We run a university robot-soccer team and build and repair our own players. We need a new small soccer humanoid robot that plays a match without a handler on the pitch.

1. **Number and cost.** Six a year. It is a mid-priced product: cost matters, but a robot that drops out of a match costs us more.
2. **Size.** The 600 mm class: no taller than 600 mm with the legs straight. No more than 4 kg ready to play.
3. **Play.** It walks, turns, side-steps, looks round for the ball and kicks. After a fall on its face or its back it gets up by itself.
4. **Battery.** It uses our three-cell packs: 11.1 V, 4,000 mAh, 47 x 96 x 30 mm, 290 g, with an XT60 lead. One charge gives 0.35 h of play. The pack is changed without tools.
5. **Bench work.** It also runs from our 12.6 V bench supply through an XT60 lead.
6. **Computer.** It carries our Pico-ITX board, 100 x 72 mm, 12 V, which our software runs on.
7. **Rough handling.** It survives:
   - a fall on the face, 330 N on the chest;
   - being snatched up by one hand, 100 N;
   - landing on one foot with 65 N, anywhere on the sole.
8. **Surroundings.** Dry indoor pitches with carpet or artificial turf, and knocks from balls and other robots. Camera, battery and electronics must not be what hits the floor.
9. **Repair.** At a tournament we have hand tools and one box of spares. Any failed joint drive must be exchangeable with those.
10. **Safety.** One switch on the robot makes all limbs dead and leaves the computer running.

**Design reasoning**

## What the legs must carry

I aim for 3.3 kg, or 32.4 N, and the squat sets that figure. With 95 mm leg links swung 80° forward, each leg holds half the weight: 16.2 N x 95 mm x sin 80° = 1.5 N m. A compact serial servo gives about 1.6 N m continuously and 4.7 N m at stall. At the permitted 4 kg the squat would need 1.8 N m, and with 120 mm links 1.9 N m. So the links stay at 95 mm and the mass below 3.5 kg.

One spares box suggests one servo type for every axis: six in each leg, three in each arm, one in the neck. Nineteen at 67 g make 1.27 kg, over a third of the robot, so the frame must be open and thin.

## Keeping the soles level

| Choice | Taken | Rejected | Why |
|---|---|---|---|
| Leg | Thigh and shank each a parallelogram | Hip, knee and ankle pitch in series | In series, the errors of three servos add up in the sole's angle; here only the hip pitch servo sets it |
| Hip | Yaw, roll and pitch | Yaw and roll only | Without pitch the soles stay parallel to the pelvis, so a robot lying down cannot put its feet under itself |
| Yaw support | Two bearings of its own | Leg hung on the servo's shaft | The shaft would take the full weight and a 7.1 N m tilting moment |
| Battery | On the pelvis | In the backpack | 77 mm lower for 0.29 kg brings the centre of mass down by 7 mm |

The parallelograms cost 24 small bearings. Their front and rear pivots are 43 mm apart and offset 16 mm in height. At 80° the two links are still 23 mm apart; with level pivots only 7.5 mm would remain, close to dead centre.

## Torque, axis by axis

The stance is thigh 18° forward, shank 23° back.

| Axis | Worst case | Needed |
|---|---|---|
| Hip yaw | Foot twisted on its farthest pad, friction 1: 32.4 N x 97 mm | 3.1 N m, briefly |
| Hip roll | Landing on the outer edge: 65 N x 54 mm | 3.5 N m, briefly |
| Hip pitch | Landing on the end of the heel: 65 N x 102 mm | 6.6 N m: too much |
| Thigh, shank | Landing: 65 N x 95 mm x sin 23° | 2.4 N m, briefly |
| Ankle roll | Landing on the outer edge: 65 N x 46 mm | 3.0 N m, briefly |
| Shoulders | Two straight arms lifting the whole weight: 16.2 N x 229 mm | 3.7 N m, briefly |
| Elbow | The same, from the elbow: 16.2 N x 153 mm | 2.5 N m, briefly |

The neck only turns a camera. In this stance only a heel landing exceeds 4.7 N m. With thigh or shank swung beyond about 50°, a landing overpowers that servo too: 65 N x 95 mm x sin 50° = 4.7 N m. With the foot 18 mm farther out, a landing on its outer edge does the same to hip roll: 65 N x 72 mm = 4.7 N m. No servo of this class covers every reach: with the 243 mm from hip to ankle swung 35° out, hip roll would need 65 N x (243 mm x sin 35° + 46 mm) = 12 N m. So hip pitch alone needs a stronger servo, of 8 N m at stall, a fifth above the heel's 6.6 N m, and the gait must set each foot down flat, with thigh and shank within 40°, where they need 4.0 N m, and no part of the sole more than 72 mm sideways from the hip roll axis or 123 mm (8 N m / 65 N) ahead of or behind the hip pitch axis. Tell me whether your software can keep to that. The stronger servo is bigger, so hip block, cranks and yoke must be redrawn round it. That costs money, a second type in the spares box and, at twice 67 g each, 0.13 kg a robot, and the hip chains' fuses and plugs must be sized again.

## Joints that survive a 4.7 N m stall

Except at the yaw, each driven link sits on a servo horn with dowels for torque and M2 screws for clamping. Two dowels on a 12 mm circle take 4.7 / 0.012 = 392 N each. In 2 mm sheet that is 392 / (2 x 2) = 98 MPa, about half the yield of 5052-H32. Where a fork spans the servo, a free idler opposite the horn carries its other cheek; at the hip roll a small bearing does. The idler floats 1 mm, so a servo slips into its fork and is not loaded endwise. The shoulder yoke and the camera bracket sit on the horn alone, so there the servo's shaft carries the arm or the head.

At the yaw, two thin 25 x 32 x 4 mm bearings sit in the pelvis base, their middles 8 mm apart. A landing on the heel's outer corner, 109 mm from the yaw axis, tilts them with 65 N x 109 mm = 7.1 N m, or 7.1 / 0.008 = 890 N on each. That is much for so thin a bearing, and its static rating must be checked. The horn stands 0.5 mm clear of the hub and turns it through four dowels.

Passive pivots are 4 x 9 x 4 mm flanged bearings on shoulder screws. Each is bonded where its screw has put it, which takes up the error of the fold.

Both swing servos sit in the knee, between two plates. Two ties are pressed into one plate and slide in the other, so that plate lifts off for a servo change.

## What hits the floor

Two acetal cheeks stand 22 mm proud of the chest, 17 mm ahead of the camera bracket's screw heads. Each takes 165 N, under 1 MPa on its flat face of 10 x 20 mm, and passes it to a 6 mm braced panel. The panel's 11.5 mm edge strip, less a 2.7 mm hole, spans 35 mm between single screws: 165 x 35 / 4 = 1,444 N mm over 53 mm³, or 27 MPa, against acetal's yield of about 65 MPa. All 330 N on one cheek would give 55 MPa, before the hole's notch is counted.

On the back, two side guards carry a handle that stands behind the electronics. It is an 8 mm bar, 108 mm long. A whole hand pulling 100 N gives 100 x 108 / 8 / 50.3 = 27 MPa; one finger in the middle gives 54 MPa, which would be near acetal's yield of about 65 MPa. A bar that snaps drops the robot on somebody's foot, so it is 6061-T6 like the posts, which yields at about 275 MPa; that costs 7 g over acetal. The guards curve out to the handle with a 10 mm radius, which starts 0.7 mm above the lid's upper corners; a 20 mm one would run into them by 0.3 mm.

## Made six at a time

No mould or press tool pays at six robots a year, so everything starts as sheet, plate or bar.

| Pieces | Material | Process | What it asks of the shape |
|---|---|---|---|
| Leg links, block plates, brackets, torso frames and roof, arm straps, lid | 5052-H32, 1.5 and 2 mm | Laser, fold | Inside radius of one thickness; bearing seats reamed after folding |
| Feet | 6061-T6, 2 mm | Laser, countersink | Flat |
| Ankle carriers, hip cranks, saddle, nose, yoke, pelvis base | 6061-T6 | Mill | Few set-ups; threads in a jig |
| Yaw hubs, knee ties | 6061-T6 | Turn | Seats concentric |
| Posts | 6061-T6 bar | Saw, face, tap | Stock diameter |
| Guards, pelvis deck, battery tray, board shield, forearms | Acetal | Laser or mill | Threads deep enough for plastic |
| Handle | 6061-T6 bar | Saw, face, tap | Stock diameter |
| Sole pads | Rubber, 1.5 mm | Laser | Bonded on |
| Power and control boards | FR4 | Bought to our drawing | M3 holes for posts and standoffs |

Servos, bearings, camera, fan, 12 V converter, connectors and fasteners are bought.

## Power and leads

The pack holds 11.1 V x 4 Ah = 44 Wh, so 0.35 h allows a mean draw of 127 W, or 101 W with a fifth of the charge kept back to spare the cells. Pack and bench lead each pass a 40 A fuse and an ideal diode, so neither feeds the other. Seven fused servo chains have at most three servos each: 9 A at stall on 10 A plugs. Back-driven servos return current; a 3 ohm chopper burns it from 13.2 V up, 13.2² / 3 = 58 W.

Leg leads are held by ties and latched plugs, with free loops between them, and run in the outer fold of the front links, clear of the knee block. The slack is small: from thigh to knee I estimate 78 mm free for 73 mm needed, to be tried over the full swing.

## Building and repairing it

1. Fit yaw bearings, hubs and servos to the pelvis base, then close it with the deck.
2. Add the flanks, belly guard and battery tray.
3. Build the chest frame with the power board aside and fix it with four screws from above. With the battery, grommets and leg plugs out, these four later release the whole upper body.
4. Add shoulder and neck servos, roof, head and backpack.
5. Build the legs round their servos and hang them in the hip yokes; then fit the arms.
6. Plug in the leads. The battery goes in last: it drops between the lips of its tray and is strapped.

## Verdict on each need

| Need | Verdict |
|---|---|
| Six a year, mid-priced | Suits the processes; not costed: price the nineteen servos first |
| 600 mm | Met: about 570 mm with straight legs, over the camera's lead |
| 4 kg | Not shown: 3.3 kg is an aim, or about 3.4 kg with the stronger hip pitch servos, and the squat allows 3.5 kg; add up the pieces before release and weigh the first robot |
| Walk, turn, kick | Axes are there; on one leg the shank needs 32.4 N x 95 mm x sin 23° = 1.2 N m and the hip roll 32.4 N x 40 mm = 1.3 N m, of 1.6 N m; to be tested |
| Getting up | To be tested; the shoulders need at least 3.7 of their 4.7 N m |
| 0.35 h | To be tested; holds below 101 W mean |
| Pack change without tools | Met: strap, plug, lift over a 2 mm lip, slide out |
| Bench supply, computer | Met: 12.6 V suits the converter's 6 to 20 V, and computer, fan and camera take 14 of its 24 W |
| Face fall, 330 N | Cheeks and panel met as a steady load on both cheeks, at 27 of 65 MPa; for one cheek the notch is to be worked out; drop to be tested |
| Snatch, 100 N | To be tested; as a steady load, one finger brings the handle to a fifth of its yield |
| Landing, 65 N | Missed: in the stance above on the last 30 mm of the heel, where the hip pitch servo gives way, on more of the sole with the foot set farther ahead, behind or out, and with thigh or shank swung beyond about 50°; the yaw bearings' rating is to be checked |
| Camera, battery and electronics kept off the floor | Face: met with the head straight; turned, its corner stays 11 mm behind the cheeks, but the camera lead's loop is to be tried; back: to be tested |
| Carpet, turf, knocks | To be tested; a sideways blow is still to be worked out |
| Drive exchange | Met as drawn, with hand tools and a spare servo; to be judged again once the stronger hip pitch servo is drawn; slow at the knee, and at the hip yaw, where upper body and deck must come off |
| One switch | Met: a rocker on the back cuts all seven servo chains, and the computer is fed ahead of it |

Still open:

- There are no brakes, so the robot sinks when power goes. Hold it by the handle at the switch, and tell me whether that will do.
- There are no end stops. Software must limit the joints, and hip pitch and thigh together to 120°. With the servos dead nothing does, so links and leads need stops.
- The frame is open to dust. The fan's inlet needs a mesh, which isn't in the model yet.
- The bench lead's plugs hang in the left arm's way while it gets up. The half that stays on the robot must be clipped out of the arm's sweep.

To the team: the model that follows still has 4.7 N m servos at the hip pitch. They hold up its release, because without stronger ones it can't take the landing you ask for.

design.py (build123d, millimetres) builds the pieces and their assembly, and ends with product, the parts list, where each made piece names the folder of its shop programs. Part 1 of 3:

FILE: design.py
"""Soccer humanoid of the 600 mm class: 19 serial servos, double parallelogram legs under a three-axis hip, folded aluminium trusses, acetal guards."""
from contextlib import contextmanager
from math import atan2, cos, degrees, radians, sin, sqrt, tan

from build123d import *


X, Y, Z = Vector(1, 0, 0), Vector(0, 1, 0), Vector(0, 0, 1)
SIDES = {"left": 1, "right": -1}

# Stock: 5052 sheet, folded at an inside radius of one thickness, and acetal plate
THIN, THICK = 1.5, 2
PLATE, HEAVY_PLATE, SLAB = 5, 6, 10
CLEAR = {2: 2.2, 2.5: 2.7, 3: 3.2}
PITCH = {2: 0.4, 2.5: 0.45, 3: 0.5}
SUNK_HEAD, SINK = {2: 4.48, 3: 6.72}, {2: 4.5, 3: 6.8}  # ISO 10642, and its countersink
CLINCH_D, INSERT_D = 4.2, 4
LEAD_IN = 0.3
PRESS, SLIP = 0.03, 0.03  # interference and play of a turned pin in a reamed hole
BOND = 0.02  # play of a seat that is bonded with retaining compound

# Serial servo; its tail points along +x, its horn along +z
SERVO_L, SERVO_W, SERVO_H = 40.5, 21, 35
SERVO_NOSE = SERVO_L / 2 - 10
SERVO_TAIL = SERVO_L - SERVO_NOSE
HORN_D, HORN_H, HORN_PCD, HORN_WAY, HORN_RECESS, HORN_BEVEL = 16, 4, 12, 5, 2.3, 0.6
IDLER_FLOAT = 1  # the idler slides on its journal: a servo enters its fork this much narrower, and the screws draw the idler out to the cheek
CASE_NOSE, CASE_MID, CASE_TAIL, CASE_Y, CASE_THREAD = -8, 12, 28, 8, 6  # M2 holes in both faces
SOCKET_X, SOCKET_Z, SOCKET = 10, 4, (6, 5, 3)  # twin bus sockets in flanks and tail
BUS_PLUG, BUS_PLUG_H, PLUG_PLAY = 7.6, 5.5, 0.1
LATCH_W, LATCH_T, LATCH_GAP, BARB, BARB_Z = 3, 0.7, 0.6, 0.4, -1.6  # the plug's catch, beside its nose
LATCH_BACK = -SOCKET[1] / 2 - LATCH_GAP
LATCH_FACE = LATCH_BACK - LATCH_T
CASE_FACE = SERVO_H / 2
HORN_FACE = CASE_FACE + HORN_H
HORN_PASS = HORN_D + 1
HORN_HOLES = [(HORN_PCD / 2 * cos(radians(a)), HORN_PCD / 2 * sin(radians(a))) for a in range(45, 360, 90)]
PIN_D, PIN_GRIP = 2, 3.5  # ISO 2338 dowels centre and clock a link on its horn, and carry the torque
PIN_HOLES = [(HORN_PCD / 2 * cos(radians(a)), HORN_PCD / 2 * sin(radians(a))) for a in range(0, 360, 90)]
HORN_PINS = PIN_HOLES[::2]
CASE_HOLES = [(x, y) for x in (CASE_NOSE, CASE_TAIL) for y in (-CASE_Y, CASE_Y)]

# Pivot bearing F684ZZ on a shoulder screw, and yaw bearing F6705ZZ
PIVOT_BORE, PIVOT_D, PIVOT_W, PIVOT_FLANGE_D, PIVOT_FLANGE = 4, 9, 4, 10.3, 1
AXLE_L, AXLE_THREAD, PILOT = 5, 4, 1.4  # the shoulder's end is piloted in the nose and stays off the floor, so that the head clamps the inner ring
FLANGE_GAP = 0.2  # takes up the fold's error: a bearing is bonded where its screw has put it
PIVOT_SEAT, PIVOT_INSET = PIVOT_D + BOND, PIVOT_W - PIVOT_FLANGE - FLANGE_GAP
NOSE_D, NOSE_H, BOSS_D = 5.5, 0.7, 6.5  # the nose bears on the inner ring only
YAW_BORE, YAW_D, YAW_W, YAW_FLANGE_D, YAW_FLANGE = 25, 32, 4, 34, 1
YAW_SEAT = YAW_D - 0.01  # N7

# Legs
HIP_X = 40
LINK = 95
PIVOT_SPAN, PIVOT_DROP = 43, 16  # between a front and a rear pivot; the offset in height keeps a squat off dead centre
ANKLE_FRONT = -14
KNEE_Z = SERVO_W / 2
FRONT_HALF, FRONT_WEB, FRONT_END = 27.5, 16, 8
THIGH_WEB, SHANK_WEB = (14, 57), (21, 60)
REAR_HALF, REAR_WEB, REAR_SPAN = HORN_FACE + THICK, 15, (32, 56)
HORN_END, REAR_END = 9.5, 8.5
BAR, LATTICE_END, LATTICE_BACK, LATTICE_FRONT = 4.5, 5, -3.5, 6
BLOCK_HALF, CARRIER_T, CARRIER_WINDOW = CASE_FACE + THIN, 8, 18
CARRIER_SCREWS = (0, 20)  # heights above the roll axis
CARRIER_PIVOTS = ((ANKLE_FRONT, PIVOT_DROP / 2), (ANKLE_FRONT + PIVOT_SPAN, -PIVOT_DROP / 2))
FRONT_SEAT, REAR_SEAT = FRONT_HALF - PIVOT_INSET, REAR_HALF - PIVOT_INSET
KNEE_PIVOTS = [(-PIVOT_SPAN, s * (KNEE_Z + PIVOT_DROP)) for s in (1, -1)]
TIE_D, TIE_SEAT = 8, 6
FOOT_YOKE_H, FOOT_YOKE_W, YOKE_END = 33, 20, 9
FOOT_W, FOOT_L, FOOT_INNER, FOOT_SHIFT = 65, 150, 19, 5
FOOT_HOLE_D, FOOT_HOLE_X, FOOT_HOLE_PITCH = 18, 23, 34
FOOT_SCREWS = [(x, y) for x in (-5, 5) for y in (-8, 8)]
PAD, PAD_T = 14, 1.5
PADS = [(x, y) for x in (-FOOT_INNER + 9, FOOT_W - FOOT_INNER - 9) for y in (-FOOT_L / 2 + 9, FOOT_L / 2 - 9)]

# Hip; y counts from the yaw axis, heights from the roll axis. The pitch axis crosses the roll axis and is the thigh's front pivot
PITCH_Y, HIP_BAR, HIP_NOSE_H = -7, 5, 16
ROLL_Y = PITCH_Y + SERVO_W / 2 + HIP_BAR + CASE_FACE
NOSE_SCREWS, SADDLE_SCREWS = (-4.5, 4.5), (-2, 10, 22)
HIP_YOKE_H, HIP_YOKE_W, HIP_YOKE_BACK, HIP_CHEEK, HIP_YOKE_R = 43, 22, 5, 2.5, 4.2
HIP_SEAT = PITCH_Y - SERVO_W / 2 - HIP_BAR - NOSE_H
HIP_YOKE_FRONT, HIP_YOKE_REAR = HIP_SEAT - PIVOT_INSET, ROLL_Y + HORN_FACE + HIP_CHEEK
CRANK_IN, CRANK_T, CRANK_W, SPIGOT_H = 14.5, 2.5, 12, 2  # the lug passes between roll servo and drive link
HUB_D, HUB_FLANGE, HUB_SPIGOT, HORN_GAP = 27, 1.5, 8, 0.5
HUB_PIN = 8  # a dowel's length; it stands on the floor of a blind hole
HUB_SCREWS = [(x, y) for x in (-6.5, 6.5) for y in (-6.5, 6.5)]

# Pelvis and torso; heights count from the top of the pelvis deck, y from the yaw axes
BASE_T, BASE_HALF, BASE_FRONT, BASE_REAR, BASE_BOSS_D, BASE_DEPTH = 3, 59, -26, 35, 37, 11.5
BASE_RECESS = (YAW_FLANGE_D + 0.5, YAW_FLANGE + HORN_GAP)  # sinks the upper bearing's flange under the servo
HUB_H = HUB_FLANGE + YAW_FLANGE + BASE_DEPTH - HORN_GAP
BASE_TOP = -PLATE - SERVO_H
DECK_HALF, DECK_FRONT, DECK_WING, DECK_TONGUE, DECK_REAR = 56, -16, 42, 40, 82
DECK_WINDOW, DECK_WINDOW_AT = (18, 22), (41, 25)
POST_D, ROD_THREAD, BOARD_POST = 7, 9, 30
WAIST_X, WAIST_FRONT_Y, WAIST_REAR_Y = 20, -9, 29
GUARD_W, GUARD_H, GUARD_T, GUARD_RIB, GUARD_RECESS, GUARD_HOLE, GUARD_HOLE_Z, GUARD_GAP = 46, 47, 12, 6, 5, 19, 24, 8
GUARD_SCREW_X = 11
BELLY_HALF, BELLY_H, BELLY_FRONT, BELLY_REAR, BELLY_FLANGE = 29, 76, -23, 36, 14
BELLY_GUARD_Z, BELLY_WINDOW, BELLY_WINDOW_Z, BELLY_BEVEL = (9, 74), (31, 45), 46, 1
BELLY_SCREWS = [(s * WAIST_X, z) for s in (1, -1) for z in (17, 61)]
FLANK_HOLE_D, FLANK_HOLES = 10, [(-2, 61), (18, 63)]
FLANK_SLIT, LEDGE_CORNER = 4.5, (10, 7)  # the supply wires drop into the rear hole through a slit, and the pack's inlet passes the ledge's cut corner
LEDGE_SCREWS = [(36.5, -22), (36.5, 26)]  # from above, past the shoulder servos and through the roof: with the grommets and the legs' plugs out, these four free the whole upper body
WAIST_GUARD_Y, WAIST_GUARD_Z, WAIST_GUARD_SCREWS = (27, 72), (17, 57), [(31.5, 24), (31.5, 50)]
CHEST_FRONT, CHEST_REAR, CHEST_WALL = -30, 38, 52.5
CHEST_FLOOR = BELLY_H + THIN
CHEST_ROOF = CHEST_FLOOR + SERVO_H
CHEST_POSTS = [(s * 47, 30.5) for s in (1, -1)]
CHEST_TABS, TAB_W, TAB_PLAY = (-14, 12), 5, 0.2  # the roof's slots hold the shoulder walls both ways
ROOF_WINDOW, ROOF_WINDOWS = (31, 35), [(s * 27.5, 13) for s in (1, -1)]
FLOOR_WAY, FLOOR_WAYS = 12, [(15, 12), (-15, 12), (0, 24)]  # for the arm and neck leads with their plugs
SHOULDER_Y, SHOULDER_Z, NECK_Y = -8, CHEST_FLOOR + CASE_FACE, -11
BRACE_HALF, BRACE_SCREW_X, BRACE_WINDOW, CHEEK_SCREWS = 33, 28, (43, 21), (12, 23)
CHEEK_OUT, CHEEK_H, CHEEK_R = 22, 40, 16
PACK_HALF, PACK_Z, PACK_WALL, PACK_ROOF, PACK_REAR = CHEST_WALL + THIN, (58, 137), 64, 70, 80
BACK_GUARD_SCREWS = [(55, 76), (55, 117)]
WALL_SCREWS = [(32.5, 86), (31, 107)]  # hold the backpack, and lead the handle's load into the shoulder walls
BACK_SCREWS = [(s * (PACK_HALF + PLATE / 2), z) for s in (1, -1) for z in (73, 119)]
HANDLE, HANDLE_D = (99, 154), 8
HEAD_HALF, HEAD_FRONT, HEAD_REAR, HEAD_Z, HEAD_NECK, LENS_Z, LENS_D = 22, -22, 16, (11, 43), 17, 24, 8
CAMERA, CAMERA_Z, CAMERA_FACE = (35, 26, 26), 28, HEAD_FRONT + THICK
CAMERA_SCREWS = [(x, CAMERA_Z + z) for x in (-13, 13) for z in (-9, 9)]
PLUG_AT, PLUG_LEAN, PLUG_L = (1, -2, CAMERA_Z + CAMERA[2] / 2), 52, 26

# Electrics
BATTERY, BATTERY_Y, STRAP_Y, STRAP_W, STRAP_T = (47, 96, 30), -12.5, 60, 16, 1.2
TRAY_SPINE, TRAY_EAR, TRAY_LIP, LIP_T = 9, (30, 44.5), 2, 2.5
SIDE_LIP, SIDE_LIP_X, SIDE_LIP_Y = (3, 8, 5), BATTERY[0] / 2 + 1.8, (TRAY_EAR[1], 75)
TRAY_BED = (BATTERY_Y - 0.5, BATTERY_Y + BATTERY[1] + 0.5)
TRAY_SCREWS = [(s * TRAY_EAR[0], TRAY_EAR[1]) for s in (1, -1)]
BOARD_T, BOARD_R, STANDOFF = 1.6, 2, 6
POWER_BOARD, POWER_Y, WIRE_HOLE = (50, 74), 20, 3
POWER_TOP = BELLY_H - BOARD_POST
POWER_POSTS = [(x, y) for x in (-20.5, 20.5) for y in (-13, 25)]
SHIELD_T, SHIELD_DEPTH, SHIELD_RIM = 4, 2.5, 1.5
CONTROL_BOARD, CONTROL_AT, CONTROL_HOLES = (60, 42), (-22, 96), [(x, y) for x in (-26, 26) for y in (-17, 17)]
COMPUTER, COMPUTER_Z, COMPUTER_HOLES, SINK_H = (100, 72), 97, [(x, y) for x in (-46, 46) for y in (-32, 32)], 13  # Pico-ITX
FAN, FAN_T, FAN_X, FAN_HOLES = 40, 10, 21, [(x, y) for x in (-16, 16) for y in (-16, 16)]
CONVERTER, CONVERTER_AT, CONVERTER_HOLES = (43, 21), (30.5, 124.5), [(-17.5, 0), (17.5, 0)]
SWITCH_AT, SWITCH_CUT = (45, 84), (12.9, 19.2)
POWER_SOCKETS = {"left leg": (17, 44), "right leg": (-17, 44), "left arm": (18, 8), "right arm": (-18, 8), "neck": (7.5, -12), "link": (-7.5, -12), "converter": (-19.5, -4.5), "switch": (19.5, -4.5),
                 "battery plus": (3.6, 50), "battery minus": (-3.6, 50), "bench plus": (-2.8, 0), "bench minus": (2.8, 0)}
CONTROL_SOCKET_X, LEG_PEGS = -8, [(-4.2, 7.5), (4.2, 7.5)]  # the legs' sockets are Mini-Fit 5569, six poles
SUPPLY_D, BUS_D = 3.5, 4  # 2.5 mm2 silicone wire; a sleeve with two 0.75 mm2 cores and a twisted pair
XT60, XT60_PITCH, XT60_PIN, XT60_NOSE, XT60_WALL = (16, 8, 24), 7.2, 3.5, 7, 0.8
INLET_AT, INLET_FLANGE, INLET_PITCH, INLET_CUPS, INLET_SHROUD, PACK_PLUG_L = (-43.5, 35), (33, 13, 4.5), 25, 7, 8, 14
INLET_LEG, INLET_LIP = (-36, 17), 10  # the leg of the pack frame that carries it: inner edge and foot, and the depth of its stiffening lip
PACK_OUTLET = (4, 77)  # where the leads leave the pack's top
LEAD_X, LEAD_Y, LEAD_PLUG_Z = 59, 34, (39, -41)
ARM_LEAD_D, CABLE_TIE = 4.5, (2.5, 0.7)
CORNER_LEAD = (FRONT_HALF - THIN - BUS_D / 2, THIN + BUS_D / 2 - FRONT_WEB)  # in the fold of a front link, outside the knee block's sweep
EDGE_TIE_Z, CORNER_TIE_Z, DECK_TIE_Y, ARM_TIE_X = 69, {"thigh": 40, "shank": 43}, 26, 18
DECK_CHORD = DECK_HALF - DECK_WINDOW_AT[0] - DECK_WINDOW[0] / 2

# Arms
SHOULDER_YOKE_H, SHOULDER_YOKE_W = 29.5, 27
UPPER_ARM, ARM_HALF, ARM_SCREW, ARM_PLAY = 76, 13, 8, 0.15
ARM_CASE_HOLES = [(CASE_MID, CASE_Y), (CASE_TAIL, -CASE_Y)]
FOREARM_ROOT, FOREARM_KINK, FOREARM, FOREARM_TIP, FOREARM_BAR = 19, 49, 153, 4, 6
LONG_SCREWS, SHORT_SCREWS = (22, 75, 110), (22, 42)

SPLAY, THIGH, SHANK = 2, 18, 23
ARM_LIFT = {"left": 12, "right": 7}
ANKLE_Z = PAD_T + THICK + FOOT_YOKE_H
LEG_DROP = LINK * (cos(radians(THIGH)) + cos(radians(SHANK))) + 2 * KNEE_Z + 1.5 * PIVOT_DROP + CARRIER_SCREWS[1]
HIP_Z = ANKLE_Z + LEG_DROP * cos(radians(SPLAY))
DECK_Z = HIP_Z + HIP_YOKE_H + HUB_H + HORN_GAP - BASE_TOP


# ---------------------------------------------------------------- sketches and features that several pieces share

def rounded(points, radius):
    """A polygon with round corners; a third number at a point is that corner's own radius."""
    corners = [p[:2] for p in points]
    if sum(a[0] * b[1] - a[1] * b[0] for a, b in zip(corners, corners[1:] + corners[:1])) < 0:
        corners.reverse()
    with BuildSketch() as shape:
        Polygon(*corners, align=None)
        for p in points:
            if r := p[2] if len(p) > 2 else radius:
                fillet(shape.vertices().sort_by_distance((*p[:2], 0))[0], r)
    return shape.sketch


def both_sides(half):
    """The points of an outline from those of its +x half."""
    return [*half, *((-p[0], *p[1:]) for p in reversed(half))]


def tangent(point, centre, radius, side):
    """Where a line from point touches a circle."""
    dx, dy = point[0] - centre[0], point[1] - centre[1]
    turn = atan2(dy, dx) + side * atan2(sqrt(dx * dx + dy * dy - radius * radius), radius)
    return centre[0] + radius * cos(turn), centre[1] + radius * sin(turn)


def braced(width, height, bar, *slants):
    """A window crossed by a diagonal bar (1 rising, -1 falling) or by both."""
    with BuildSketch() as window:
        Rectangle(width, height)
        for slant in slants:
            Rectangle(2 * (width + height), bar, rotation=slant * degrees(atan2(height, width)), mode=Mode.SUBTRACT)
        fillet(window.vertices(), 1)
    return window.sketch


def channel(half, depth, sheet):
    """The section of a U: its back on y = 0, its legs along +y."""
    with BuildSketch() as section:
        add(rounded(both_sides([(half, 0, 2 * sheet), (half, depth)]), 0))
        add(rounded(both_sides([(half - sheet, sheet, sheet), (half - sheet, depth)]), 0), mode=Mode.SUBTRACT)
    return section.sketch


def angle(along_x, along_y, sheet):
    """The section of an L with its heel at the origin; the legs' signs say which way they point."""
    sx, sy = (sheet if along_x > 0 else -sheet), (sheet if along_y > 0 else -sheet)
    return rounded([(0, 0, 2 * sheet), (along_x, 0), (along_x, sy), (sx, sy, sheet), (sx, along_y), (0, along_y)], 0)


def holes(d, points):
    with BuildSketch() as pattern:
        with Locations(*points):
            Circle(d / 2)
    return pattern.sketch


def horn_pattern(pins=True):
    """Four M2 holes and two reamed dowel holes on the horn's bolt circle, and a way to the horn screw."""
    with BuildSketch() as pattern:
        add(holes(CLEAR[2], HORN_HOLES))
        if pins:
            add(holes(PIN_D, HORN_PINS))
        Circle(HORN_WAY / 2)
    return pattern.sketch


def case_pattern():
    """The four corner screws of a servo's face, and the opening for its horn."""
    with BuildSketch() as pattern:
        add(holes(CLEAR[2], CASE_HOLES))
        Circle(HORN_PASS / 2)
    return pattern.sketch


def turned(points):
    """A solid of revolution about z, from (radius, z)."""
    with BuildPart() as solid:
        revolve(Plane.XZ * rounded(points, 0), Axis.Z)
    return solid.part


def drilled_depth(d, depth):
    return depth + 3 * PITCH[d]


def tapped(d, depth):
    """A blind thread from z = 0 downward, with its deeper core hole and the drill's point."""
    core, end = (d - PITCH[d]) / 2, drilled_depth(d, depth)
    return turned([(0, 0), (d / 2, 0), (d / 2, -depth), (core, -depth), (core, -end), (0, -end - core * tan(radians(31)))])


def axle_hole(depth):
    """From a nose's face downward: the pilot of a shoulder screw, and its M3 thread right through."""
    return turned([(0, 0), (PIVOT_BORE / 2, 0), (PIVOT_BORE / 2, -PILOT), (1.5, -PILOT), (1.5, -depth), (0, -depth)])


def sunk(d, depth):
    """A clearance hole from z = 0 downward, with the countersink of an ISO 10642 head."""
    r, rim = CLEAR[d] / 2, SINK[d] / 2
    return turned([(0, 0), (rim, 0), (r, r - rim), (r, -depth), (0, -depth)])


def frame(origin=(0, 0, 0), x=X, z=Z):
    return Plane(origin, x_dir=x, z_dir=z).location


def mouth(origin, outward):
    return Plane(origin, z_dir=outward).location


# ---------------------------------------------------------------- legs

def make_foot():
    """One plate for both feet; the ankle stands at x = 0."""
    with BuildPart() as foot:
        with BuildSketch():
            with Locations((FOOT_W / 2 - FOOT_INNER, 0)):
                RectangleRounded(FOOT_W, FOOT_L, 2)
            with Locations((FOOT_HOLE_X, 0)), GridLocations(0, FOOT_HOLE_PITCH, 1, 4):
                Circle(FOOT_HOLE_D / 2, mode=Mode.SUBTRACT)
            with Locations((-FOOT_INNER + 9, 0), (FOOT_W - FOOT_INNER - 6, 0)), GridLocations(0, 2 * FOOT_HOLE_PITCH, 1, 2):
                Circle(CLEAR[3] / 2, mode=Mode.SUBTRACT)
        extrude(amount=THICK)
        with Locations(*(mouth((x, y, 0), -Z) for x, y in FOOT_SCREWS)):
            add(sunk(2, THICK), mode=Mode.SUBTRACT)
    return foot.part


def make_sole_pad():
    with BuildPart() as pad:
        with BuildSketch():
            RectangleRounded(PAD, PAD, 3)
        extrude(amount=PAD_T)
    return pad.part


def yoke(height, width, base_holes, window=None):
    """A U that spans horn and idler: its back on z = 0, the servo's axis along y at that height."""
    root = (width / 2, 3 * THICK)
    with BuildPart() as u:
        extrude(Plane.YZ * channel(HORN_FACE + THICK, height + YOKE_END + 1, THICK), amount=width, both=True)
        with BuildSketch(Plane.XZ):
            add(rounded(both_sides([(width / 2, -1), root, tangent(root, (0, height), YOKE_END, 1)]), 0))
            with Locations((0, height)):
                Circle(YOKE_END)
                add(horn_pattern(), mode=Mode.SUBTRACT)
            if window:
                add(window, mode=Mode.SUBTRACT)
        extrude(amount=2 * HORN_FACE, both=True, mode=Mode.INTERSECT)
        extrude(base_holes, amount=THICK, mode=Mode.SUBTRACT)
    return u.part


def make_foot_bracket():
    return yoke(FOOT_YOKE_H, FOOT_YOKE_W, holes(CLEAR[2], [(x, y + FOOT_SHIFT) for x, y in FOOT_SCREWS]))


def hip_yoke_section():
    under, low = HIP_YOKE_H - HIP_YOKE_BACK, -YOKE_END
    side = lambda outer, inner: [(outer, HIP_YOKE_H, 6), (outer, low), (inner, low), (inner, under, HIP_YOKE_R)]
    return rounded([*side(HIP_YOKE_FRONT, HIP_YOKE_FRONT + HIP_CHEEK), *reversed(side(HIP_YOKE_REAR, HIP_YOKE_REAR - HIP_CHEEK))], 0)


def hip_cheek():
    """The yoke as seen along the roll axis."""
    root = (HIP_YOKE_W / 2, HIP_YOKE_H - HIP_YOKE_BACK - HIP_YOKE_R - 1)
    with BuildSketch() as cheek:
        add(rounded(both_sides([(HIP_YOKE_W / 2, HIP_YOKE_H + 1), root, tangent(root, (0, 0), YOKE_END, -1)]), 0))
        Circle(YOKE_END)
    return cheek.sketch


def make_hip_yoke():
    """Its front cheek runs on a bearing and its rear cheek lies on the roll horn; x runs rearward, y up."""
    middle = HIP_YOKE_W / 2
    across = lambda x: Plane((x, 0, middle), x_dir=-Z, z_dir=X)
    with BuildPart() as u:
        extrude(hip_yoke_section(), amount=HIP_YOKE_W)
        extrude(across(0) * hip_cheek(), amount=HIP_YOKE_REAR + 1, both=True, mode=Mode.INTERSECT)
        extrude(across(HIP_YOKE_REAR) * horn_pattern(), amount=-HIP_CHEEK, mode=Mode.SUBTRACT)
        with Locations(mouth((HIP_YOKE_FRONT, 0, middle), -X)):
            CounterSinkHole(PIVOT_SEAT / 2, PIVOT_SEAT / 2 + LEAD_IN, HIP_CHEEK, counter_sink_angle=90)
        with Locations(mouth((0, HIP_YOKE_H, middle), Y)):
            CounterSinkHole(HUB_SPIGOT / 2, HUB_SPIGOT / 2 + LEAD_IN, HIP_YOKE_BACK, counter_sink_angle=90)
        with Locations(*(mouth((x, HIP_YOKE_H - HIP_YOKE_BACK, middle + z), -Y) for x, z in HUB_SCREWS)):
            add(sunk(3, HIP_YOKE_BACK), mode=Mode.SUBTRACT)
    return u.part


HIP_SCREWS = [(s * (SERVO_W + HIP_BAR) / 2, y) for s, heights in ((-1, NOSE_SCREWS), (1, SADDLE_SCREWS)) for y in heights]


def make_hip_plate():
    """Side of the hip block, on a face of the pitch servo; x runs rearward, y up"""
    edge, stem, low, high = SERVO_W / 2 + HIP_BAR, CASE_Y + 3.5, CASE_NOSE - 3.5, CASE_TAIL + 3.5
    with BuildPart() as plate:
        with BuildSketch():
            add(rounded([(-edge, low), (edge, low), (edge, high), (-stem, high), (-stem, HIP_NOSE_H / 2 + 5), (-edge, HIP_NOSE_H / 2)], 3))
            add(Rot(0, 0, 90) * case_pattern(), mode=Mode.SUBTRACT)
            add(holes(CLEAR[2], HIP_SCREWS), mode=Mode.SUBTRACT)
            with Locations((0, 18)):
                RectangleRounded(14, 12, 3, mode=Mode.SUBTRACT)
        extrude(amount=THIN)
    return plate.part


def bar_threads(heights):
    return [mouth((s * CASE_FACE, y, HIP_BAR / 2), s * X) for s in (1, -1) for y in heights]


def saddle_outline():
    return rounded(both_sides([(CASE_FACE, CASE_NOSE - 3.5), (CASE_FACE, CASE_TAIL + 3.5)]), 2)


def saddle_windows():
    with BuildSketch() as windows:
        Circle(HORN_PASS / 2)
        with Locations((0, 18)):
            RectangleRounded(16, 12, 3.5)
    return windows.sketch


SADDLE_HOLES = [(y, x) for x, y in CASE_HOLES]


def make_hip_saddle():
    """Between the hip plates: the roll servo is screwed to its back, and the pitch servo lies against its front; y is up, z forward"""
    with BuildPart() as saddle:
        extrude(saddle_outline(), amount=HIP_BAR)
        extrude(saddle_windows(), amount=HIP_BAR, mode=Mode.SUBTRACT)
        with Locations(*((x, y, HIP_BAR) for x, y in SADDLE_HOLES)):
            add(sunk(2, HIP_BAR), mode=Mode.SUBTRACT)
        with Locations(*bar_threads(SADDLE_SCREWS)):
            add(tapped(2, 5.5), mode=Mode.SUBTRACT)
    return saddle.part


def nose_outline():
    return rounded(both_sides([(CASE_FACE, s * HIP_NOSE_H / 2) for s in (-1, 1)]), 1)


def make_hip_nose():
    """The bar across the front of the hip block, with the seat of the roll bearing; y is up, z forward."""
    with BuildPart() as nose:
        extrude(nose_outline(), amount=HIP_BAR)
        extrude(holes(NOSE_D, [(0, 0)]), amount=HIP_BAR + NOSE_H)
        with Locations((0, 0, HIP_BAR + NOSE_H)):
            add(axle_hole(HIP_BAR + NOSE_H), mode=Mode.SUBTRACT)
        with Locations(*bar_threads(NOSE_SCREWS)):
            add(tapped(2, 5.5), mode=Mode.SUBTRACT)
    return nose.part


CRANK_PIVOT = (PIVOT_SPAN, -PIVOT_DROP)
CRANK_HORN, CRANK_LUG = HORN_FACE - CRANK_IN, REAR_SEAT - NOSE_H - CRANK_IN


def crank_arm():
    half = CRANK_W / 2
    root = (PIVOT_SPAN - half, half)
    upper = [tangent(root, (0, 0), HORN_END, 1), root]
    with BuildSketch() as arm:
        add(rounded([*upper, (PIVOT_SPAN + half, half, 4), (PIVOT_SPAN + half, -half), *((x, -y) for x, y in reversed(upper))], 0))
        Circle(HORN_END)
    return arm.sketch


def crank_lug():
    half = CRANK_W / 2
    return rounded([(PIVOT_SPAN - half, half, 0), (PIVOT_SPAN + half, half), (PIVOT_SPAN + half, -PIVOT_DROP - half), (PIVOT_SPAN - half, -PIVOT_DROP - half)], 4)


def make_hip_crank_a():
    """The top of the thigh's parallelogram, on horn or idler of the pitch servo; x runs rearward, y up, z outward"""
    face, half = CRANK_HORN + CRANK_T, CRANK_W / 2
    with BuildPart() as crank:
        extrude(crank_lug(), amount=face)
        with Locations((PIVOT_SPAN, -half, CRANK_LUG)):
            Box(2 * CRANK_W, 2 * PIVOT_DROP, face, align=(Align.CENTER, Align.MAX, Align.MIN), mode=Mode.SUBTRACT)
        extrude(Plane.XY.offset(CRANK_HORN) * crank_arm(), amount=CRANK_T)
        extrude(Plane.XY.offset(CRANK_HORN) * holes(HORN_WAY - SLIP, [(0, 0)]), amount=-SPIGOT_H)
        for point, level in (((0, 0), face), (CRANK_PIVOT, CRANK_LUG)):
            extrude(Plane.XY.offset(level) * holes(NOSE_D, [point]), amount=NOSE_H)
            with Locations((*point, level + NOSE_H)):
                add(axle_hole(level + NOSE_H), mode=Mode.SUBTRACT)
        extrude(holes(PIN_D, HORN_PINS), amount=face, mode=Mode.SUBTRACT)
        with Locations(*((x, y, face) for x, y in HORN_HOLES)):
            add(sunk(2, CRANK_T), mode=Mode.SUBTRACT)
    return crank.part


def make_hip_crank_b():
    with BuildPart() as crank:
        add(make_hip_crank_a())
        mirror(about=Plane.XZ, mode=Mode.REPLACE)
    return crank.part


def make_roll_plate():
    """Front or rear face of an ankle block; y is up."""
    (low, high), stem = CARRIER_SCREWS, BLOCK_HALF - CARRIER_T - 0.2
    with BuildPart() as plate:
        with BuildSketch():
            add(rounded(both_sides([(stem, CASE_NOSE - 3.5), (stem, low - 3.4, 0.5), (BLOCK_HALF, low - 3.4), (BLOCK_HALF, high + 3.4), (stem, high + 3.4, 0.5), (stem, CASE_TAIL + 3.5)]), 2))
            add(Rot(0, 0, 90) * case_pattern(), mode=Mode.SUBTRACT)
            add(holes(CLEAR[2.5], roll_plate_screws()), mode=Mode.SUBTRACT)
            with Locations((0, 18)):
                RectangleRounded(16, 12, 3, mode=Mode.SUBTRACT)
        extrude(amount=THIN)
    return plate.part


def roll_plate_screws():
    return [(s * (BLOCK_HALF - CARRIER_T / 2), y) for s in (1, -1) for y in CARRIER_SCREWS]


def carrier_outline():
    low, high = CARRIER_SCREWS
    x, y = CARRIER_PIVOTS[1]
    lug = [(4, y - 6, 10), (x + 4.5, y - 6, 4.5), (x + 4.5, y + 5, 4), (CASE_FACE, y + 1.5, 2.2)]
    return rounded([(-CASE_FACE, low - 4), *lug, (CASE_FACE, high + 4), (-CASE_FACE, high + 4)], 1.5)


def make_carrier_a():
    """Side of an ankle block, with the seats of a front and a rear link's bearing; y is down."""
    front, rear = CARRIER_PIVOTS
    seats = {front: CARRIER_T + FRONT_SEAT - BLOCK_HALF, rear: CARRIER_T + REAR_SEAT - BLOCK_HALF}
    with BuildPart() as carrier:
        extrude(carrier_outline(), amount=CARRIER_T)
        extrude(holes(CARRIER_WINDOW, [(0, SOCKET_X)]), amount=CARRIER_T, mode=Mode.SUBTRACT)
        extrude(holes(BOSS_D, [front]), amount=seats[front] - NOSE_H)
        for point, seat in seats.items():
            extrude(holes(NOSE_D, [point]), amount=seat)
            with Locations((*point, seat)):
                add(axle_hole(seat), mode=Mode.SUBTRACT)
        with Locations(*(mouth((s * CASE_FACE, y, CARRIER_T / 2), s * X) for s in (1, -1) for y in CARRIER_SCREWS)):
            add(tapped(2.5, 5.5), mode=Mode.SUBTRACT)
    return carrier.part


def make_carrier_b():
    with BuildPart() as carrier:
        add(make_carrier_a())
        mirror(about=Plane.XZ, mode=Mode.REPLACE)
    return carrier.part


def make_knee_plate():
    """Holds the two swing servos nose to nose, and the front pivots; y is up."""
    top = KNEE_Z + CASE_TAIL + 3.5
    px, py = KNEE_PIVOTS[0]
    upper = [(12, top, 3), (-11.5, top, 3), (px - 6, py + 4, 4), (px - 6, py - 6, 4), (px + 10, 10, 6)]
    with BuildPart() as plate:
        with BuildSketch():
            add(rounded([*upper, *((x, -y, r) for x, y, r in reversed(upper))], 0))
            for s in (1, -1):
                add(Pos(0, s * KNEE_Z) * Rot(0, 0, s * 90) * case_pattern(), mode=Mode.SUBTRACT)
                add(rounded([(7, s * 23), (7, s * 34), (-14, s * 35), (px + 8, s * 29), (px + 8, s * 23)], 2), mode=Mode.SUBTRACT)
            add(rounded([(-13, -18), (-13, 18), (px + 8, 18), (px + 15, 11), (px + 15, -11), (px + 8, -18)], 1.5), mode=Mode.SUBTRACT)
        extrude(amount=THIN)
        with Locations(*(mouth((x, y, 0), -Z) for x, y in KNEE_PIVOTS)):
            CounterSinkHole(TIE_SEAT / 2, TIE_SEAT / 2 + LEAD_IN, counter_sink_angle=90)
    return plate.part


def knee_tie_profile(fit):
    """From the middle to one end, as (radius, z); the taper is the plate's lead-in."""
    seat = (TIE_SEAT + fit) / 2
    return [(TIE_D / 2, CASE_FACE), (seat, CASE_FACE), (seat, BLOCK_HALF + 0.5), (NOSE_D / 2, FRONT_SEAT)]


def make_knee_tie():
    """Pressed into one knee plate and a slip fit in the other, which lifts off to free the servos; its noses carry a front link's bearings."""
    with BuildPart() as tie:
        add(turned([(0, FRONT_SEAT), *reversed(knee_tie_profile(PRESS)), *((r, -z) for r, z in knee_tie_profile(-SLIP)), (0, -FRONT_SEAT)]))
        with Locations(*(mouth((0, 0, s * FRONT_SEAT), s * Z) for s in (1, -1))):
            add(tapped(3, ROD_THREAD), mode=Mode.SUBTRACT)
            add(axle_hole(AXLE_L), mode=Mode.SUBTRACT)
    return tie.part


def link_side(knee_end, far_end, span, web, sheet):
    """The side of a link: pivots at y = 0 and LINK, and a lobe toward +x that runs into the fold."""
    low, high = (web - 3 * sheet, span[0]), (web - 3 * sheet, span[1])
    lean = (knee_end - far_end) / LINK
    back = [(-r * sqrt(1 - lean * lean), y + r * lean) for r, y in ((far_end, LINK), (knee_end, 0))]
    with BuildSketch() as side:
        add(rounded([tangent(low, (0, 0), knee_end, -1), (*low, 1), (web + 1, span[0]), (web + 1, span[1]), (*high, 1), tangent(high, (0, LINK), far_end, 1), *back], 0))
        add(holes(2 * knee_end, [(0, 0)]))
        add(holes(2 * far_end, [(0, LINK)]))
    return side.sketch


def lattice(start, end, back, front, bays):
    """Triangular windows of a Warren truss along y."""
    half = (end - start) / (bays + 1)
    with BuildSketch() as windows:
        for k in range(bays):
            base, tip = (back, front) if k % 2 == 0 else (front, back)
            y = start + (k + 1) * half
            add(rounded([(base, y - half + 4), (base, y + half - 4), (tip, y)], 1.2))
    return windows.sketch


def front_link(span, slant):
    """A folded U along z, from the knee pivot at 0; its Z-braced web faces -y."""
    with BuildPart() as link:
        extrude(Pos(0, -FRONT_WEB, -FRONT_END - 1) * channel(FRONT_HALF, FRONT_WEB + FRONT_END + 1, THIN), amount=LINK + 2 * FRONT_END + 2)
        with BuildSketch(Plane((0, 0, 0), x_dir=-Y, z_dir=-X)):
            add(link_side(FRONT_END, FRONT_END, span, FRONT_WEB, THIN))
            add(lattice(LATTICE_END, LINK - LATTICE_END, LATTICE_BACK, LATTICE_FRONT, 3), mode=Mode.SUBTRACT)
            add(holes(PIVOT_SEAT, [(0, 0), (0, LINK)]), mode=Mode.SUBTRACT)
        extrude(amount=FRONT_HALF + 1, both=True, mode=Mode.INTERSECT)
        window = braced(2 * (FRONT_HALF - 4 * THIN), span[1] - span[0] - 2 * BAR, BAR, slant)
        extrude(Plane.XZ * Pos(0, sum(span) / 2) * window, amount=FRONT_WEB, mode=Mode.SUBTRACT)
    return link.part


def make_thigh_link():
    return front_link(THIGH_WEB, -1)


def make_shank_link():
    return front_link(SHANK_WEB, 1)


def make_drive_link():
    """The rear link of thigh or shank: on horn and idler at the knee, on bearings at its far end; its web faces +y."""
    with BuildPart() as link:
        extrude(Pos(0, REAR_WEB, -HORN_END - 1) * Rot(0, 0, 180) * channel(REAR_HALF, REAR_WEB + HORN_END + 1, THICK), amount=LINK + 2 * HORN_END + 2)
        with BuildSketch(Plane.YZ):
            add(link_side(HORN_END, REAR_END, REAR_SPAN, REAR_WEB, THICK))
            add(lattice(12, LINK - 6, -4.5, 4, 3), mode=Mode.SUBTRACT)
            add(horn_pattern(), mode=Mode.SUBTRACT)
            add(holes(PIVOT_SEAT, [(0, LINK)]), mode=Mode.SUBTRACT)
        extrude(amount=REAR_HALF + 1, both=True, mode=Mode.INTERSECT)
        window = braced(2 * (REAR_HALF - 4 * THICK), REAR_SPAN[1] - REAR_SPAN[0] - 2 * BAR, BAR, 1)
        extrude(Plane.XZ * Pos(0, sum(REAR_SPAN) / 2) * window, amount=-REAR_WEB, mode=Mode.SUBTRACT)
    return link.part


def yaw_hub_profile():
    """From the flange up, as (radius, z)."""
    seat = (YAW_BORE - BOND) / 2
    return [(HUB_D / 2, 0), (HUB_D / 2, HUB_FLANGE), (seat, HUB_FLANGE), (seat, HUB_H - LEAD_IN), (seat - LEAD_IN, HUB_H)]


def yaw_spigot_profile():
    r = (HUB_SPIGOT - SLIP) / 2
    return [(r - LEAD_IN, -SPIGOT_H), (r, LEAD_IN - SPIGOT_H), (r, 0)]


def dowel_seat(depth):
    """A blind reamed hole from z = 0 downward: the dowel stands on the step over the drill's point."""
    r, core = PIN_D / 2, PIN_D / 2 - 0.1
    return turned([(0, 0), (r, 0), (r, -depth), (core, -depth), (core, -depth - 0.5), (0, -depth - 0.5 - core * tan(radians(31)))])


def make_yaw_hub():
    """Leads the leg's load and moment into two bearings. The horn stands clear of the recess's floor and turns it by four dowels, which are shut in between their blind holes and the servo's case"""
    with BuildPart() as hub:
        add(turned([(0, -SPIGOT_H), *yaw_spigot_profile(), *yaw_hub_profile(), (0, HUB_H)]))
        extrude(Plane.XY.offset(HUB_H) * holes(HORN_D + HORN_GAP, [(0, 0)]), amount=-HORN_H, mode=Mode.SUBTRACT)
        Hole(HORN_WAY / 2)
        with Locations(*((x, y, HUB_H) for x, y in PIN_HOLES)):
            add(dowel_seat(HUB_PIN), mode=Mode.SUBTRACT)
        with Locations(*(mouth((x, y, 0), -Z) for x, y in HUB_SCREWS)):
            add(tapped(3, 6), mode=Mode.SUBTRACT)
    return hub.part


# ---------------------------------------------------------------- pelvis

def yaw_screws(x):
    return [(s * (HIP_X - x), y) for s in (1, -1) for y in (-CASE_Y, CASE_Y)]


YAW_AXES = [(s * HIP_X, 0) for s in (1, -1)]
PELVIS_POSTS = [(s * WAIST_X, WAIST_REAR_Y) for s in (1, -1)]
DECK_INSERTS = [(s * WAIST_X, WAIST_FRONT_Y) for s in (1, -1)]
GUARD_FEET = [(s * (GUARD_W - GUARD_RIB) / 2, DECK_FRONT - GUARD_T / 2) for s in (1, -1)]


def base_outline():
    return rounded(both_sides([(44, BASE_FRONT), (BASE_HALF, -8), (BASE_HALF, 12), (28, BASE_REAR)]), 4)


def base_window():
    return rounded(both_sides([(13, 14), (13, 29)]), 4)


def make_pelvis_base():
    """The yaw servos stand on z = 0; each bore takes a flanged bearing from above and one from below."""
    with BuildPart() as base:
        extrude(base_outline(), amount=-BASE_T)
        extrude(holes(BASE_BOSS_D, YAW_AXES), amount=-BASE_DEPTH)
        extrude(base_window(), amount=-BASE_T, mode=Mode.SUBTRACT)
        r, rim, floor = YAW_SEAT / 2, BASE_RECESS[0] / 2, -BASE_RECESS[1]
        seat = [(0, 0), (rim, 0), (rim, floor), (r + LEAD_IN, floor), (r, floor - LEAD_IN), (r, LEAD_IN - BASE_DEPTH), (r + LEAD_IN, -BASE_DEPTH), (0, -BASE_DEPTH)]
        with Locations(*YAW_AXES):
            add(turned(seat), mode=Mode.SUBTRACT)
        for d, points in ((2, yaw_screws(CASE_TAIL)), (2.5, GUARD_FEET), (3, PELVIS_POSTS)):
            extrude(holes(CLEAR[d], points), amount=-BASE_T, mode=Mode.SUBTRACT)
    return base.part


def make_pelvis_deck():
    """Closes the pelvis; its rear tongue carries the battery."""
    with BuildPart() as deck:
        with BuildSketch():
            add(rounded(both_sides([(DECK_HALF, DECK_FRONT), (DECK_HALF, DECK_WING), (DECK_TONGUE, DECK_WING), (DECK_TONGUE, DECK_REAR, 20)]), 4))
            add(holes(HORN_PASS, YAW_AXES), mode=Mode.SUBTRACT)
            with Locations(*both_sides([DECK_WINDOW_AT])):
                RectangleRounded(*DECK_WINDOW, 3, mode=Mode.SUBTRACT)
            with Locations(*((s * (BATTERY[0] + PLATE) / 2, STRAP_Y) for s in (1, -1))):
                RectangleRounded(PLATE, STRAP_W + 3, 1, mode=Mode.SUBTRACT)
            for d, points in ((CLEAR[2], yaw_screws(CASE_TAIL) + yaw_screws(CASE_NOSE)), (CLEAR[3], PELVIS_POSTS), (INSERT_D, DECK_INSERTS), (2.5, TRAY_SCREWS)):
                add(holes(d, points), mode=Mode.SUBTRACT)
        extrude(amount=PLATE)
        with Locations(*(mouth((s * GUARD_SCREW_X / 2, DECK_FRONT, PLATE / 2), -Y) for s in (1, -1))):
            add(tapped(2, 6), mode=Mode.SUBTRACT)
    return deck.part


def guard_outline():
    inner = GUARD_W / 2 - GUARD_RIB
    return rounded(both_sides([(inner, GUARD_GAP, 3.5), (inner, 0), (GUARD_W / 2, 0), (GUARD_W / 2, GUARD_H, 2)]), 0)


def guard_recess():
    inner = GUARD_W / 2 - GUARD_RIB
    return rounded(both_sides([(inner, -GUARD_RIB, 0), (inner, GUARD_H - 5)]), 3.5)


GUARD_SCREWS = [(s * GUARD_SCREW_X / 2, SERVO_H + PLATE / 2) for s in (1, -1)]


def make_pelvis_guard():
    """A recessed panel with a round hole between two ribs; y is up, z forward."""
    with BuildPart() as guard:
        extrude(guard_outline(), amount=GUARD_T)
        extrude(Plane.XY.offset(GUARD_T) * guard_recess(), amount=-GUARD_RECESS, mode=Mode.SUBTRACT)
        extrude(holes(GUARD_HOLE, [(0, GUARD_HOLE_Z)]), amount=GUARD_T, mode=Mode.SUBTRACT)
        extrude(holes(CLEAR[2], GUARD_SCREWS), amount=GUARD_T, mode=Mode.SUBTRACT)
        with Locations(*(mouth((x, 0, GUARD_T / 2), -Y) for x, _ in GUARD_FEET)):
            add(tapped(2.5, 8), mode=Mode.SUBTRACT)
    return guard.part


def rod(d, length):
    """A round bar with an M3 thread in each end."""
    with BuildPart() as bar:
        Cylinder(d / 2, length, align=(Align.CENTER, Align.CENTER, Align.MIN))
        chamfer(bar.edges().filter_by(GeomType.CIRCLE), LEAD_IN)
        with Locations(mouth((0, 0, 0), -Z), mouth((0, 0, length), Z)):
            add(tapped(3, ROD_THREAD), mode=Mode.SUBTRACT)
    return bar.part


def make_post():
    """A spacer as long as a servo's case is high"""
    return rod(POST_D, SERVO_H)


def make_board_post():
    """Hangs the power board under the chest"""
    return rod(POST_D, BOARD_POST)


# ---------------------------------------------------------------- torso

def make_left_flank():
    """The side of the belly: a foot folded inward, a ledge outward, and a front flange for the guard."""
    inner, start, bend = BELLY_HALF - THICK, DECK_FRONT + 1, 2 * THICK
    low, high = BELLY_GUARD_Z[0], BELLY_H - 5 * THICK
    with BuildPart() as flank:
        extrude(Plane.XZ.offset(-start) * Pos(BELLY_HALF, 0) * angle(-BELLY_FLANGE, high + THICK, THICK), amount=start - BELLY_REAR)
        # Above the front flange's relief the ledge's fold runs on, under the front ledge screw
        extrude(Plane.XZ.offset(-BELLY_FRONT) * Pos(inner, BELLY_H) * angle(BELLY_FLANGE + THICK, high + THICK - BELLY_H, THICK), amount=BELLY_FRONT - BELLY_REAR)
        root, edge, front = inner + bend + 0.5, BELLY_HALF + BELLY_FLANGE, LEDGE_SCREWS[0][1] - 5
        extrude(Plane.XY.offset(BELLY_H) * rounded([(root, BELLY_FRONT, 0), (root, front), (edge, front), (edge, BELLY_FRONT, 0)], 3), amount=-THICK)
        extrude(Pos(BELLY_HALF, BELLY_FRONT, low) * angle(-BELLY_FLANGE, start - BELLY_FRONT + bend, THICK), amount=high - low)
        with BuildSketch(Plane.YZ.offset(inner)):
            add(holes(FLANK_HOLE_D, FLANK_HOLES))
            with Locations((8, 33)):
                SlotOverall(26, 6, rotation=25)
            add(holes(2, WAIST_GUARD_SCREWS))
        extrude(amount=THICK, mode=Mode.SUBTRACT)
        with Locations((inner, *FLANK_HOLES[1])):
            Box(2 * BELLY_FLANGE, FLANK_SLIT, BELLY_H, align=(Align.MIN, Align.CENTER, Align.MIN), mode=Mode.SUBTRACT)
        corner = [(edge - LEDGE_CORNER[0], BELLY_REAR), (edge, BELLY_REAR), (edge, BELLY_REAR - LEDGE_CORNER[1])]
        extrude(Plane.XY.offset(BELLY_H) * rounded(corner, 0), amount=-THICK, mode=Mode.SUBTRACT)
        extrude(holes(CLEAR[3], [PELVIS_POSTS[0], DECK_INSERTS[0]]), amount=THICK, mode=Mode.SUBTRACT)
        extrude(Plane.XY.offset(BELLY_H) * holes(CLINCH_D, LEDGE_SCREWS), amount=-THICK, mode=Mode.SUBTRACT)
        extrude(Plane.XZ.offset(-BELLY_FRONT) * holes(CLEAR[2.5], BELLY_SCREWS[:2]), amount=-THICK, mode=Mode.SUBTRACT)
    return flank.part


def make_right_flank():
    with BuildPart() as flank:
        add(make_left_flank())
        mirror(about=Plane.YZ, mode=Mode.REPLACE)
    return flank.part


def belly_outline():
    return rounded(both_sides([(BELLY_HALF, z) for z in BELLY_GUARD_Z]), 3)


def belly_window():
    return Pos(0, BELLY_WINDOW_Z) * rounded(both_sides([(BELLY_WINDOW[0] / 2, s * BELLY_WINDOW[1] / 2) for s in (-1, 1)]), 5)


def make_belly_guard():
    """A thick frame round a window, screwed from behind; y is up, z forward."""
    with BuildPart() as guard:
        extrude(belly_outline(), amount=SLAB)
        extrude(belly_window(), amount=SLAB, mode=Mode.SUBTRACT)
        chamfer(guard.faces().sort_by(Axis.Z)[-1].edges(), BELLY_BEVEL)
        with Locations(*(mouth((x, y, 0), -Z) for x, y in BELLY_SCREWS)):
            add(tapped(2.5, 7), mode=Mode.SUBTRACT)
    return guard.part


def make_waist_guard():
    """Shields battery and power board; its screws end flush with the flank. x runs rearward, y up."""
    (front, rear), (low, high) = WAIST_GUARD_Y, WAIST_GUARD_Z
    with BuildPart() as guard:
        with BuildSketch():
            add(rounded([(front, low), (rear, low, 8), (rear, high), (front, high)], 2))
            add(holes(CLEAR[2], WAIST_GUARD_SCREWS), mode=Mode.SUBTRACT)
        extrude(amount=HEAVY_PLATE)
    return guard.part


def tray_outline():
    side, (x, y), ear = BATTERY[0] / 2, TRAY_EAR, 5.5
    wing, start, end = SIDE_LIP_X + SIDE_LIP[0] / 2 + 1, STRAP_Y + STRAP_W / 2 + 2.5, TRAY_BED[1] + LIP_T
    return rounded(both_sides([(TRAY_SPINE, TRAY_BED[0] - LIP_T, 1), (TRAY_SPINE, y - ear), (x + ear, y - ear), (x + ear, y + ear), (side, y + ear), (side, start), (wing, start, 1), (wing, end, 1)]), 2.2)


def side_lips():
    with BuildSketch() as lips:
        with Locations(*((s * SIDE_LIP_X, y) for s in (1, -1) for y in SIDE_LIP_Y)):
            SlotOverall(SIDE_LIP[1], SIDE_LIP[0], rotation=90)
    return lips.sketch


def make_battery_tray():
    """Lifts the pack over the screw heads; its end and side lips stop it in a fall, and the strap keeps it between them"""
    with BuildPart() as tray:
        extrude(tray_outline(), amount=PLATE + TRAY_LIP)
        with Locations((0, TRAY_BED[0], PLATE)):
            Box(2 * DECK_TONGUE, TRAY_BED[1] - TRAY_BED[0], TRAY_LIP, align=(Align.CENTER, Align.MIN, Align.MIN), mode=Mode.SUBTRACT)
        extrude(side_lips(), amount=PLATE + SIDE_LIP[2])
        extrude(holes(CLEAR[2.5], TRAY_SCREWS), amount=PLATE, mode=Mode.SUBTRACT)
    return tray.part


BRACE_SCREWS = [(s * BRACE_SCREW_X, CHEST_FRONT + HEAVY_PLATE / 2) for s in (1, -1)]
LEDGES = [(s * x, y) for s in (1, -1) for x, y in LEDGE_SCREWS]

SHOULDER_WALL = (SHOULDER_Y + CASE_NOSE - 5, CHEST_REAR - 0.5)
TABS = [(s * (CHEST_WALL + THIN / 2), y) for s in (1, -1) for y in CHEST_TABS]


def make_chest_frame():
    """The chest's floor, with the shoulder walls folded up; z = 0 is its underside."""
    outer, top, (front, rear) = CHEST_WALL + THIN, THIN + SERVO_H, SHOULDER_WALL
    fold, x = outer - 2 * THIN, LEDGE_SCREWS[0][0]
    with BuildPart() as chest:
        extrude(rounded(both_sides([(x + 4, CHEST_FRONT, 6), (fold - 2, front, 2), (fold, front), (fold, rear)]), 0), amount=THIN)
        extrude(Plane.XZ.offset(-front) * channel(outer, top, THIN), amount=front - rear)
        with Locations(*((x, y, top) for x, y in TABS)):
            Box(THIN, TAB_W, THIN, align=(Align.CENTER, Align.CENTER, Align.MIN))
        with BuildSketch():
            add(holes(HORN_PASS, [(0, NECK_Y)]))
            add(holes(FLOOR_WAY, FLOOR_WAYS))
            add(holes(CLEAR[3], CHEST_POSTS + POWER_POSTS + LEDGES))
            add(holes(CLEAR[2], BRACE_SCREWS))
        extrude(amount=THIN, mode=Mode.SUBTRACT)
        with BuildSketch(Plane.YZ):
            add(Pos(SHOULDER_Y, SHOULDER_Z - BELLY_H) * case_pattern())
            add(Pos(0, -BELLY_H) * holes(CLINCH_D, WALL_SCREWS))
        extrude(amount=outer, both=True, mode=Mode.SUBTRACT)
    return chest.part


def make_chest_roof():
    """Carries the neck servo; its slots take the tabs of the shoulder walls."""
    land, waist, inner = CHEST_WALL + 2 * THIN + TAB_PLAY / 2, CHEST_TABS[1] + TAB_W + 1, CHEST_WALL + THIN - 0.3
    notch = LEDGE_SCREWS[0][1] + 3.5  # a driver's way to the front ledge screw
    with BuildPart() as roof:
        with BuildSketch():
            add(rounded(both_sides([(BRACE_HALF, CHEST_FRONT, 1), (BRACE_HALF, notch, 3), (BRACE_HALF + 8, notch, 3), (BRACE_HALF + 12, SHOULDER_WALL[0]), (land, SHOULDER_WALL[0]), (land, waist, 1), (inner, waist + 2, 1), (inner, CHEST_REAR - 2 * THIN)]), 2))
            with Locations(*TABS):
                Rectangle(THIN + TAB_PLAY, TAB_W + 2 * TAB_PLAY, mode=Mode.SUBTRACT)
            add(Pos(0, NECK_Y) * Rot(0, 0, 90) * case_pattern(), mode=Mode.SUBTRACT)
            with Locations(*ROOF_WINDOWS):
                RectangleRounded(*ROOF_WINDOW, 5, mode=Mode.SUBTRACT)
            add(holes(CLEAR[3], CHEST_POSTS), mode=Mode.SUBTRACT)
            add(holes(CLEAR[2], BRACE_SCREWS), mode=Mode.SUBTRACT)
        extrude(amount=THIN)
    return roof.part


def make_chest_brace():
    """The X-braced front of the chest, between floor and roof; y is up, z forward."""
    with BuildPart() as brace:
        with BuildSketch():
            Rectangle(2 * BRACE_HALF, SERVO_H, align=(Align.CENTER, Align.MIN))
            add(Pos(0, 19) * braced(*BRACE_WINDOW, 4, 1, -1), mode=Mode.SUBTRACT)
            add(holes(CLEAR[2.5], [(s * BRACE_SCREW_X, y) for s in (1, -1) for y in CHEEK_SCREWS]), mode=Mode.SUBTRACT)
        extrude(amount=HEAVY_PLATE)
        with Locations(*(mouth((x, y, HEAVY_PLATE / 2), out) for x, _ in BRACE_SCREWS for y, out in ((0, -Y), (SERVO_H, Y)))):
            add(tapped(2, 7.5), mode=Mode.SUBTRACT)
    return brace.part


def cheek_outline():
    return rounded([(0, -THIN, 0), (CHEEK_OUT, -THIN, 4), (CHEEK_OUT, CHEEK_H - THIN, CHEEK_R), (0, CHEEK_H - THIN, 0)], 0)


def make_chest_cheek():
    """The bumper that takes a fall on the face; x runs forward, y up."""
    with BuildPart() as cheek:
        extrude(cheek_outline(), amount=SLAB)
        with Locations(*(mouth((0, y, SLAB / 2), -X) for y in CHEEK_SCREWS)):
            add(tapped(2.5, 7), mode=Mode.SUBTRACT)
    return cheek.part


COMPUTER_SCREWS = [(x, COMPUTER_Z + y) for x, y in COMPUTER_HOLES]
INLET_SCREWS = [(s * INLET_PITCH / 2, 0) for s in (1, -1)]
INLET_FACE = Plane((INLET_AT[0], 0, INLET_AT[1]), x_dir=Z, z_dir=Y)


def xt60_section(grow=0):
    """The keyed section of an XT60, its cut corners toward +x."""
    x, y = XT60[0] / 2 + grow, XT60[1] / 2 + grow
    return rounded([(-x, -y), (x - 3, -y), (x, 2.5 - y), (x, y - 2.5), (x - 3, y), (-x, y)], 0.6)


def make_pack_frame():
    """The computer's tray, between the back guards: a web behind the chest on y = 0, two sides and a trussed roof folded rearward. A leg at its right corner carries the pack's inlet"""
    (low, high), (leg_edge, foot) = PACK_Z, INLET_LEG
    side_top, roof_half = high - 5, PACK_HALF - 5
    with BuildPart() as pack:
        extrude(Pos(0, 0, low) * channel(PACK_HALF, PACK_WALL - CHEST_REAR, THIN), amount=side_top - low)
        extrude(Plane.YZ * Pos(0, high) * angle(PACK_ROOF - CHEST_REAR, -10, THIN), amount=roof_half, both=True)
        extrude(Pos(-PACK_HALF, 0, foot) * angle(PACK_HALF + leg_edge, INLET_LIP, THIN), amount=low - foot)
        corners = pack.faces().sort_by(Axis.Z)[0].edges().filter_by(lambda e: abs(e.length - THIN) < 0.01)
        fillet(corners, 3)
        with BuildSketch(INLET_FACE):
            add(xt60_section(0.2))
            add(holes(CLEAR[3], INLET_SCREWS))
        extrude(amount=THIN, mode=Mode.SUBTRACT)
        with BuildSketch(Plane.XZ):
            add(holes(CLINCH_D, COMPUTER_SCREWS))
            with Locations((0, SHOULDER_Z)):
                RectangleRounded(40, 20, 4)
            with Locations(*((s * 20, 121) for s in (1, -1))):
                RectangleRounded(34, 11, 4)
            with Locations((0, low)):
                RectangleRounded(64, 32, 8)  # arch for the harness
        extrude(amount=-THIN, mode=Mode.SUBTRACT)
        extrude(Plane.XY.offset(high) * Rot(0, 0, 90) * lattice(-roof_half, roof_half, 7, PACK_ROOF - CHEST_REAR - 4, 5), amount=-THIN, mode=Mode.SUBTRACT)
        extrude(Plane.YZ * holes(CLINCH_D, [(y - CHEST_REAR, z) for y, z in BACK_GUARD_SCREWS]), amount=PACK_HALF, both=True, mode=Mode.SUBTRACT)
    return pack.part


def make_back_guard():
    """Side of the backpack, with the horn that carries the handle; x runs rearward, y up."""
    hy, hz = HANDLE
    with BuildPart() as guard:
        with BuildSketch():
            add(rounded([(CHEST_REAR, 64), (PACK_REAR, 64), (PACK_REAR, 128, 10), (hy + 8, hz, 4), (hy, hz + 7, 4), (64, 140, 20), (38, 140, 10), (21, 122, 10), (21, 108, 10), (28, 84, 10)], 4))
            add(holes(CLEAR[3], [*BACK_GUARD_SCREWS, *WALL_SCREWS, HANDLE]), mode=Mode.SUBTRACT)
        extrude(amount=PLATE)
        with Locations(*(mouth((PACK_REAR, z, PLATE / 2), X) for _, z in BACK_SCREWS[:2])):
            add(tapped(2, 7.5), mode=Mode.SUBTRACT)
    return guard.part


def make_handle():
    return rod(HANDLE_D, 2 * PACK_HALF)


LID_STUDS = [(at[0] + x, at[1] + y) for at, points in ((CONTROL_AT, CONTROL_HOLES), (CONVERTER_AT, CONVERTER_HOLES)) for x, y in points]
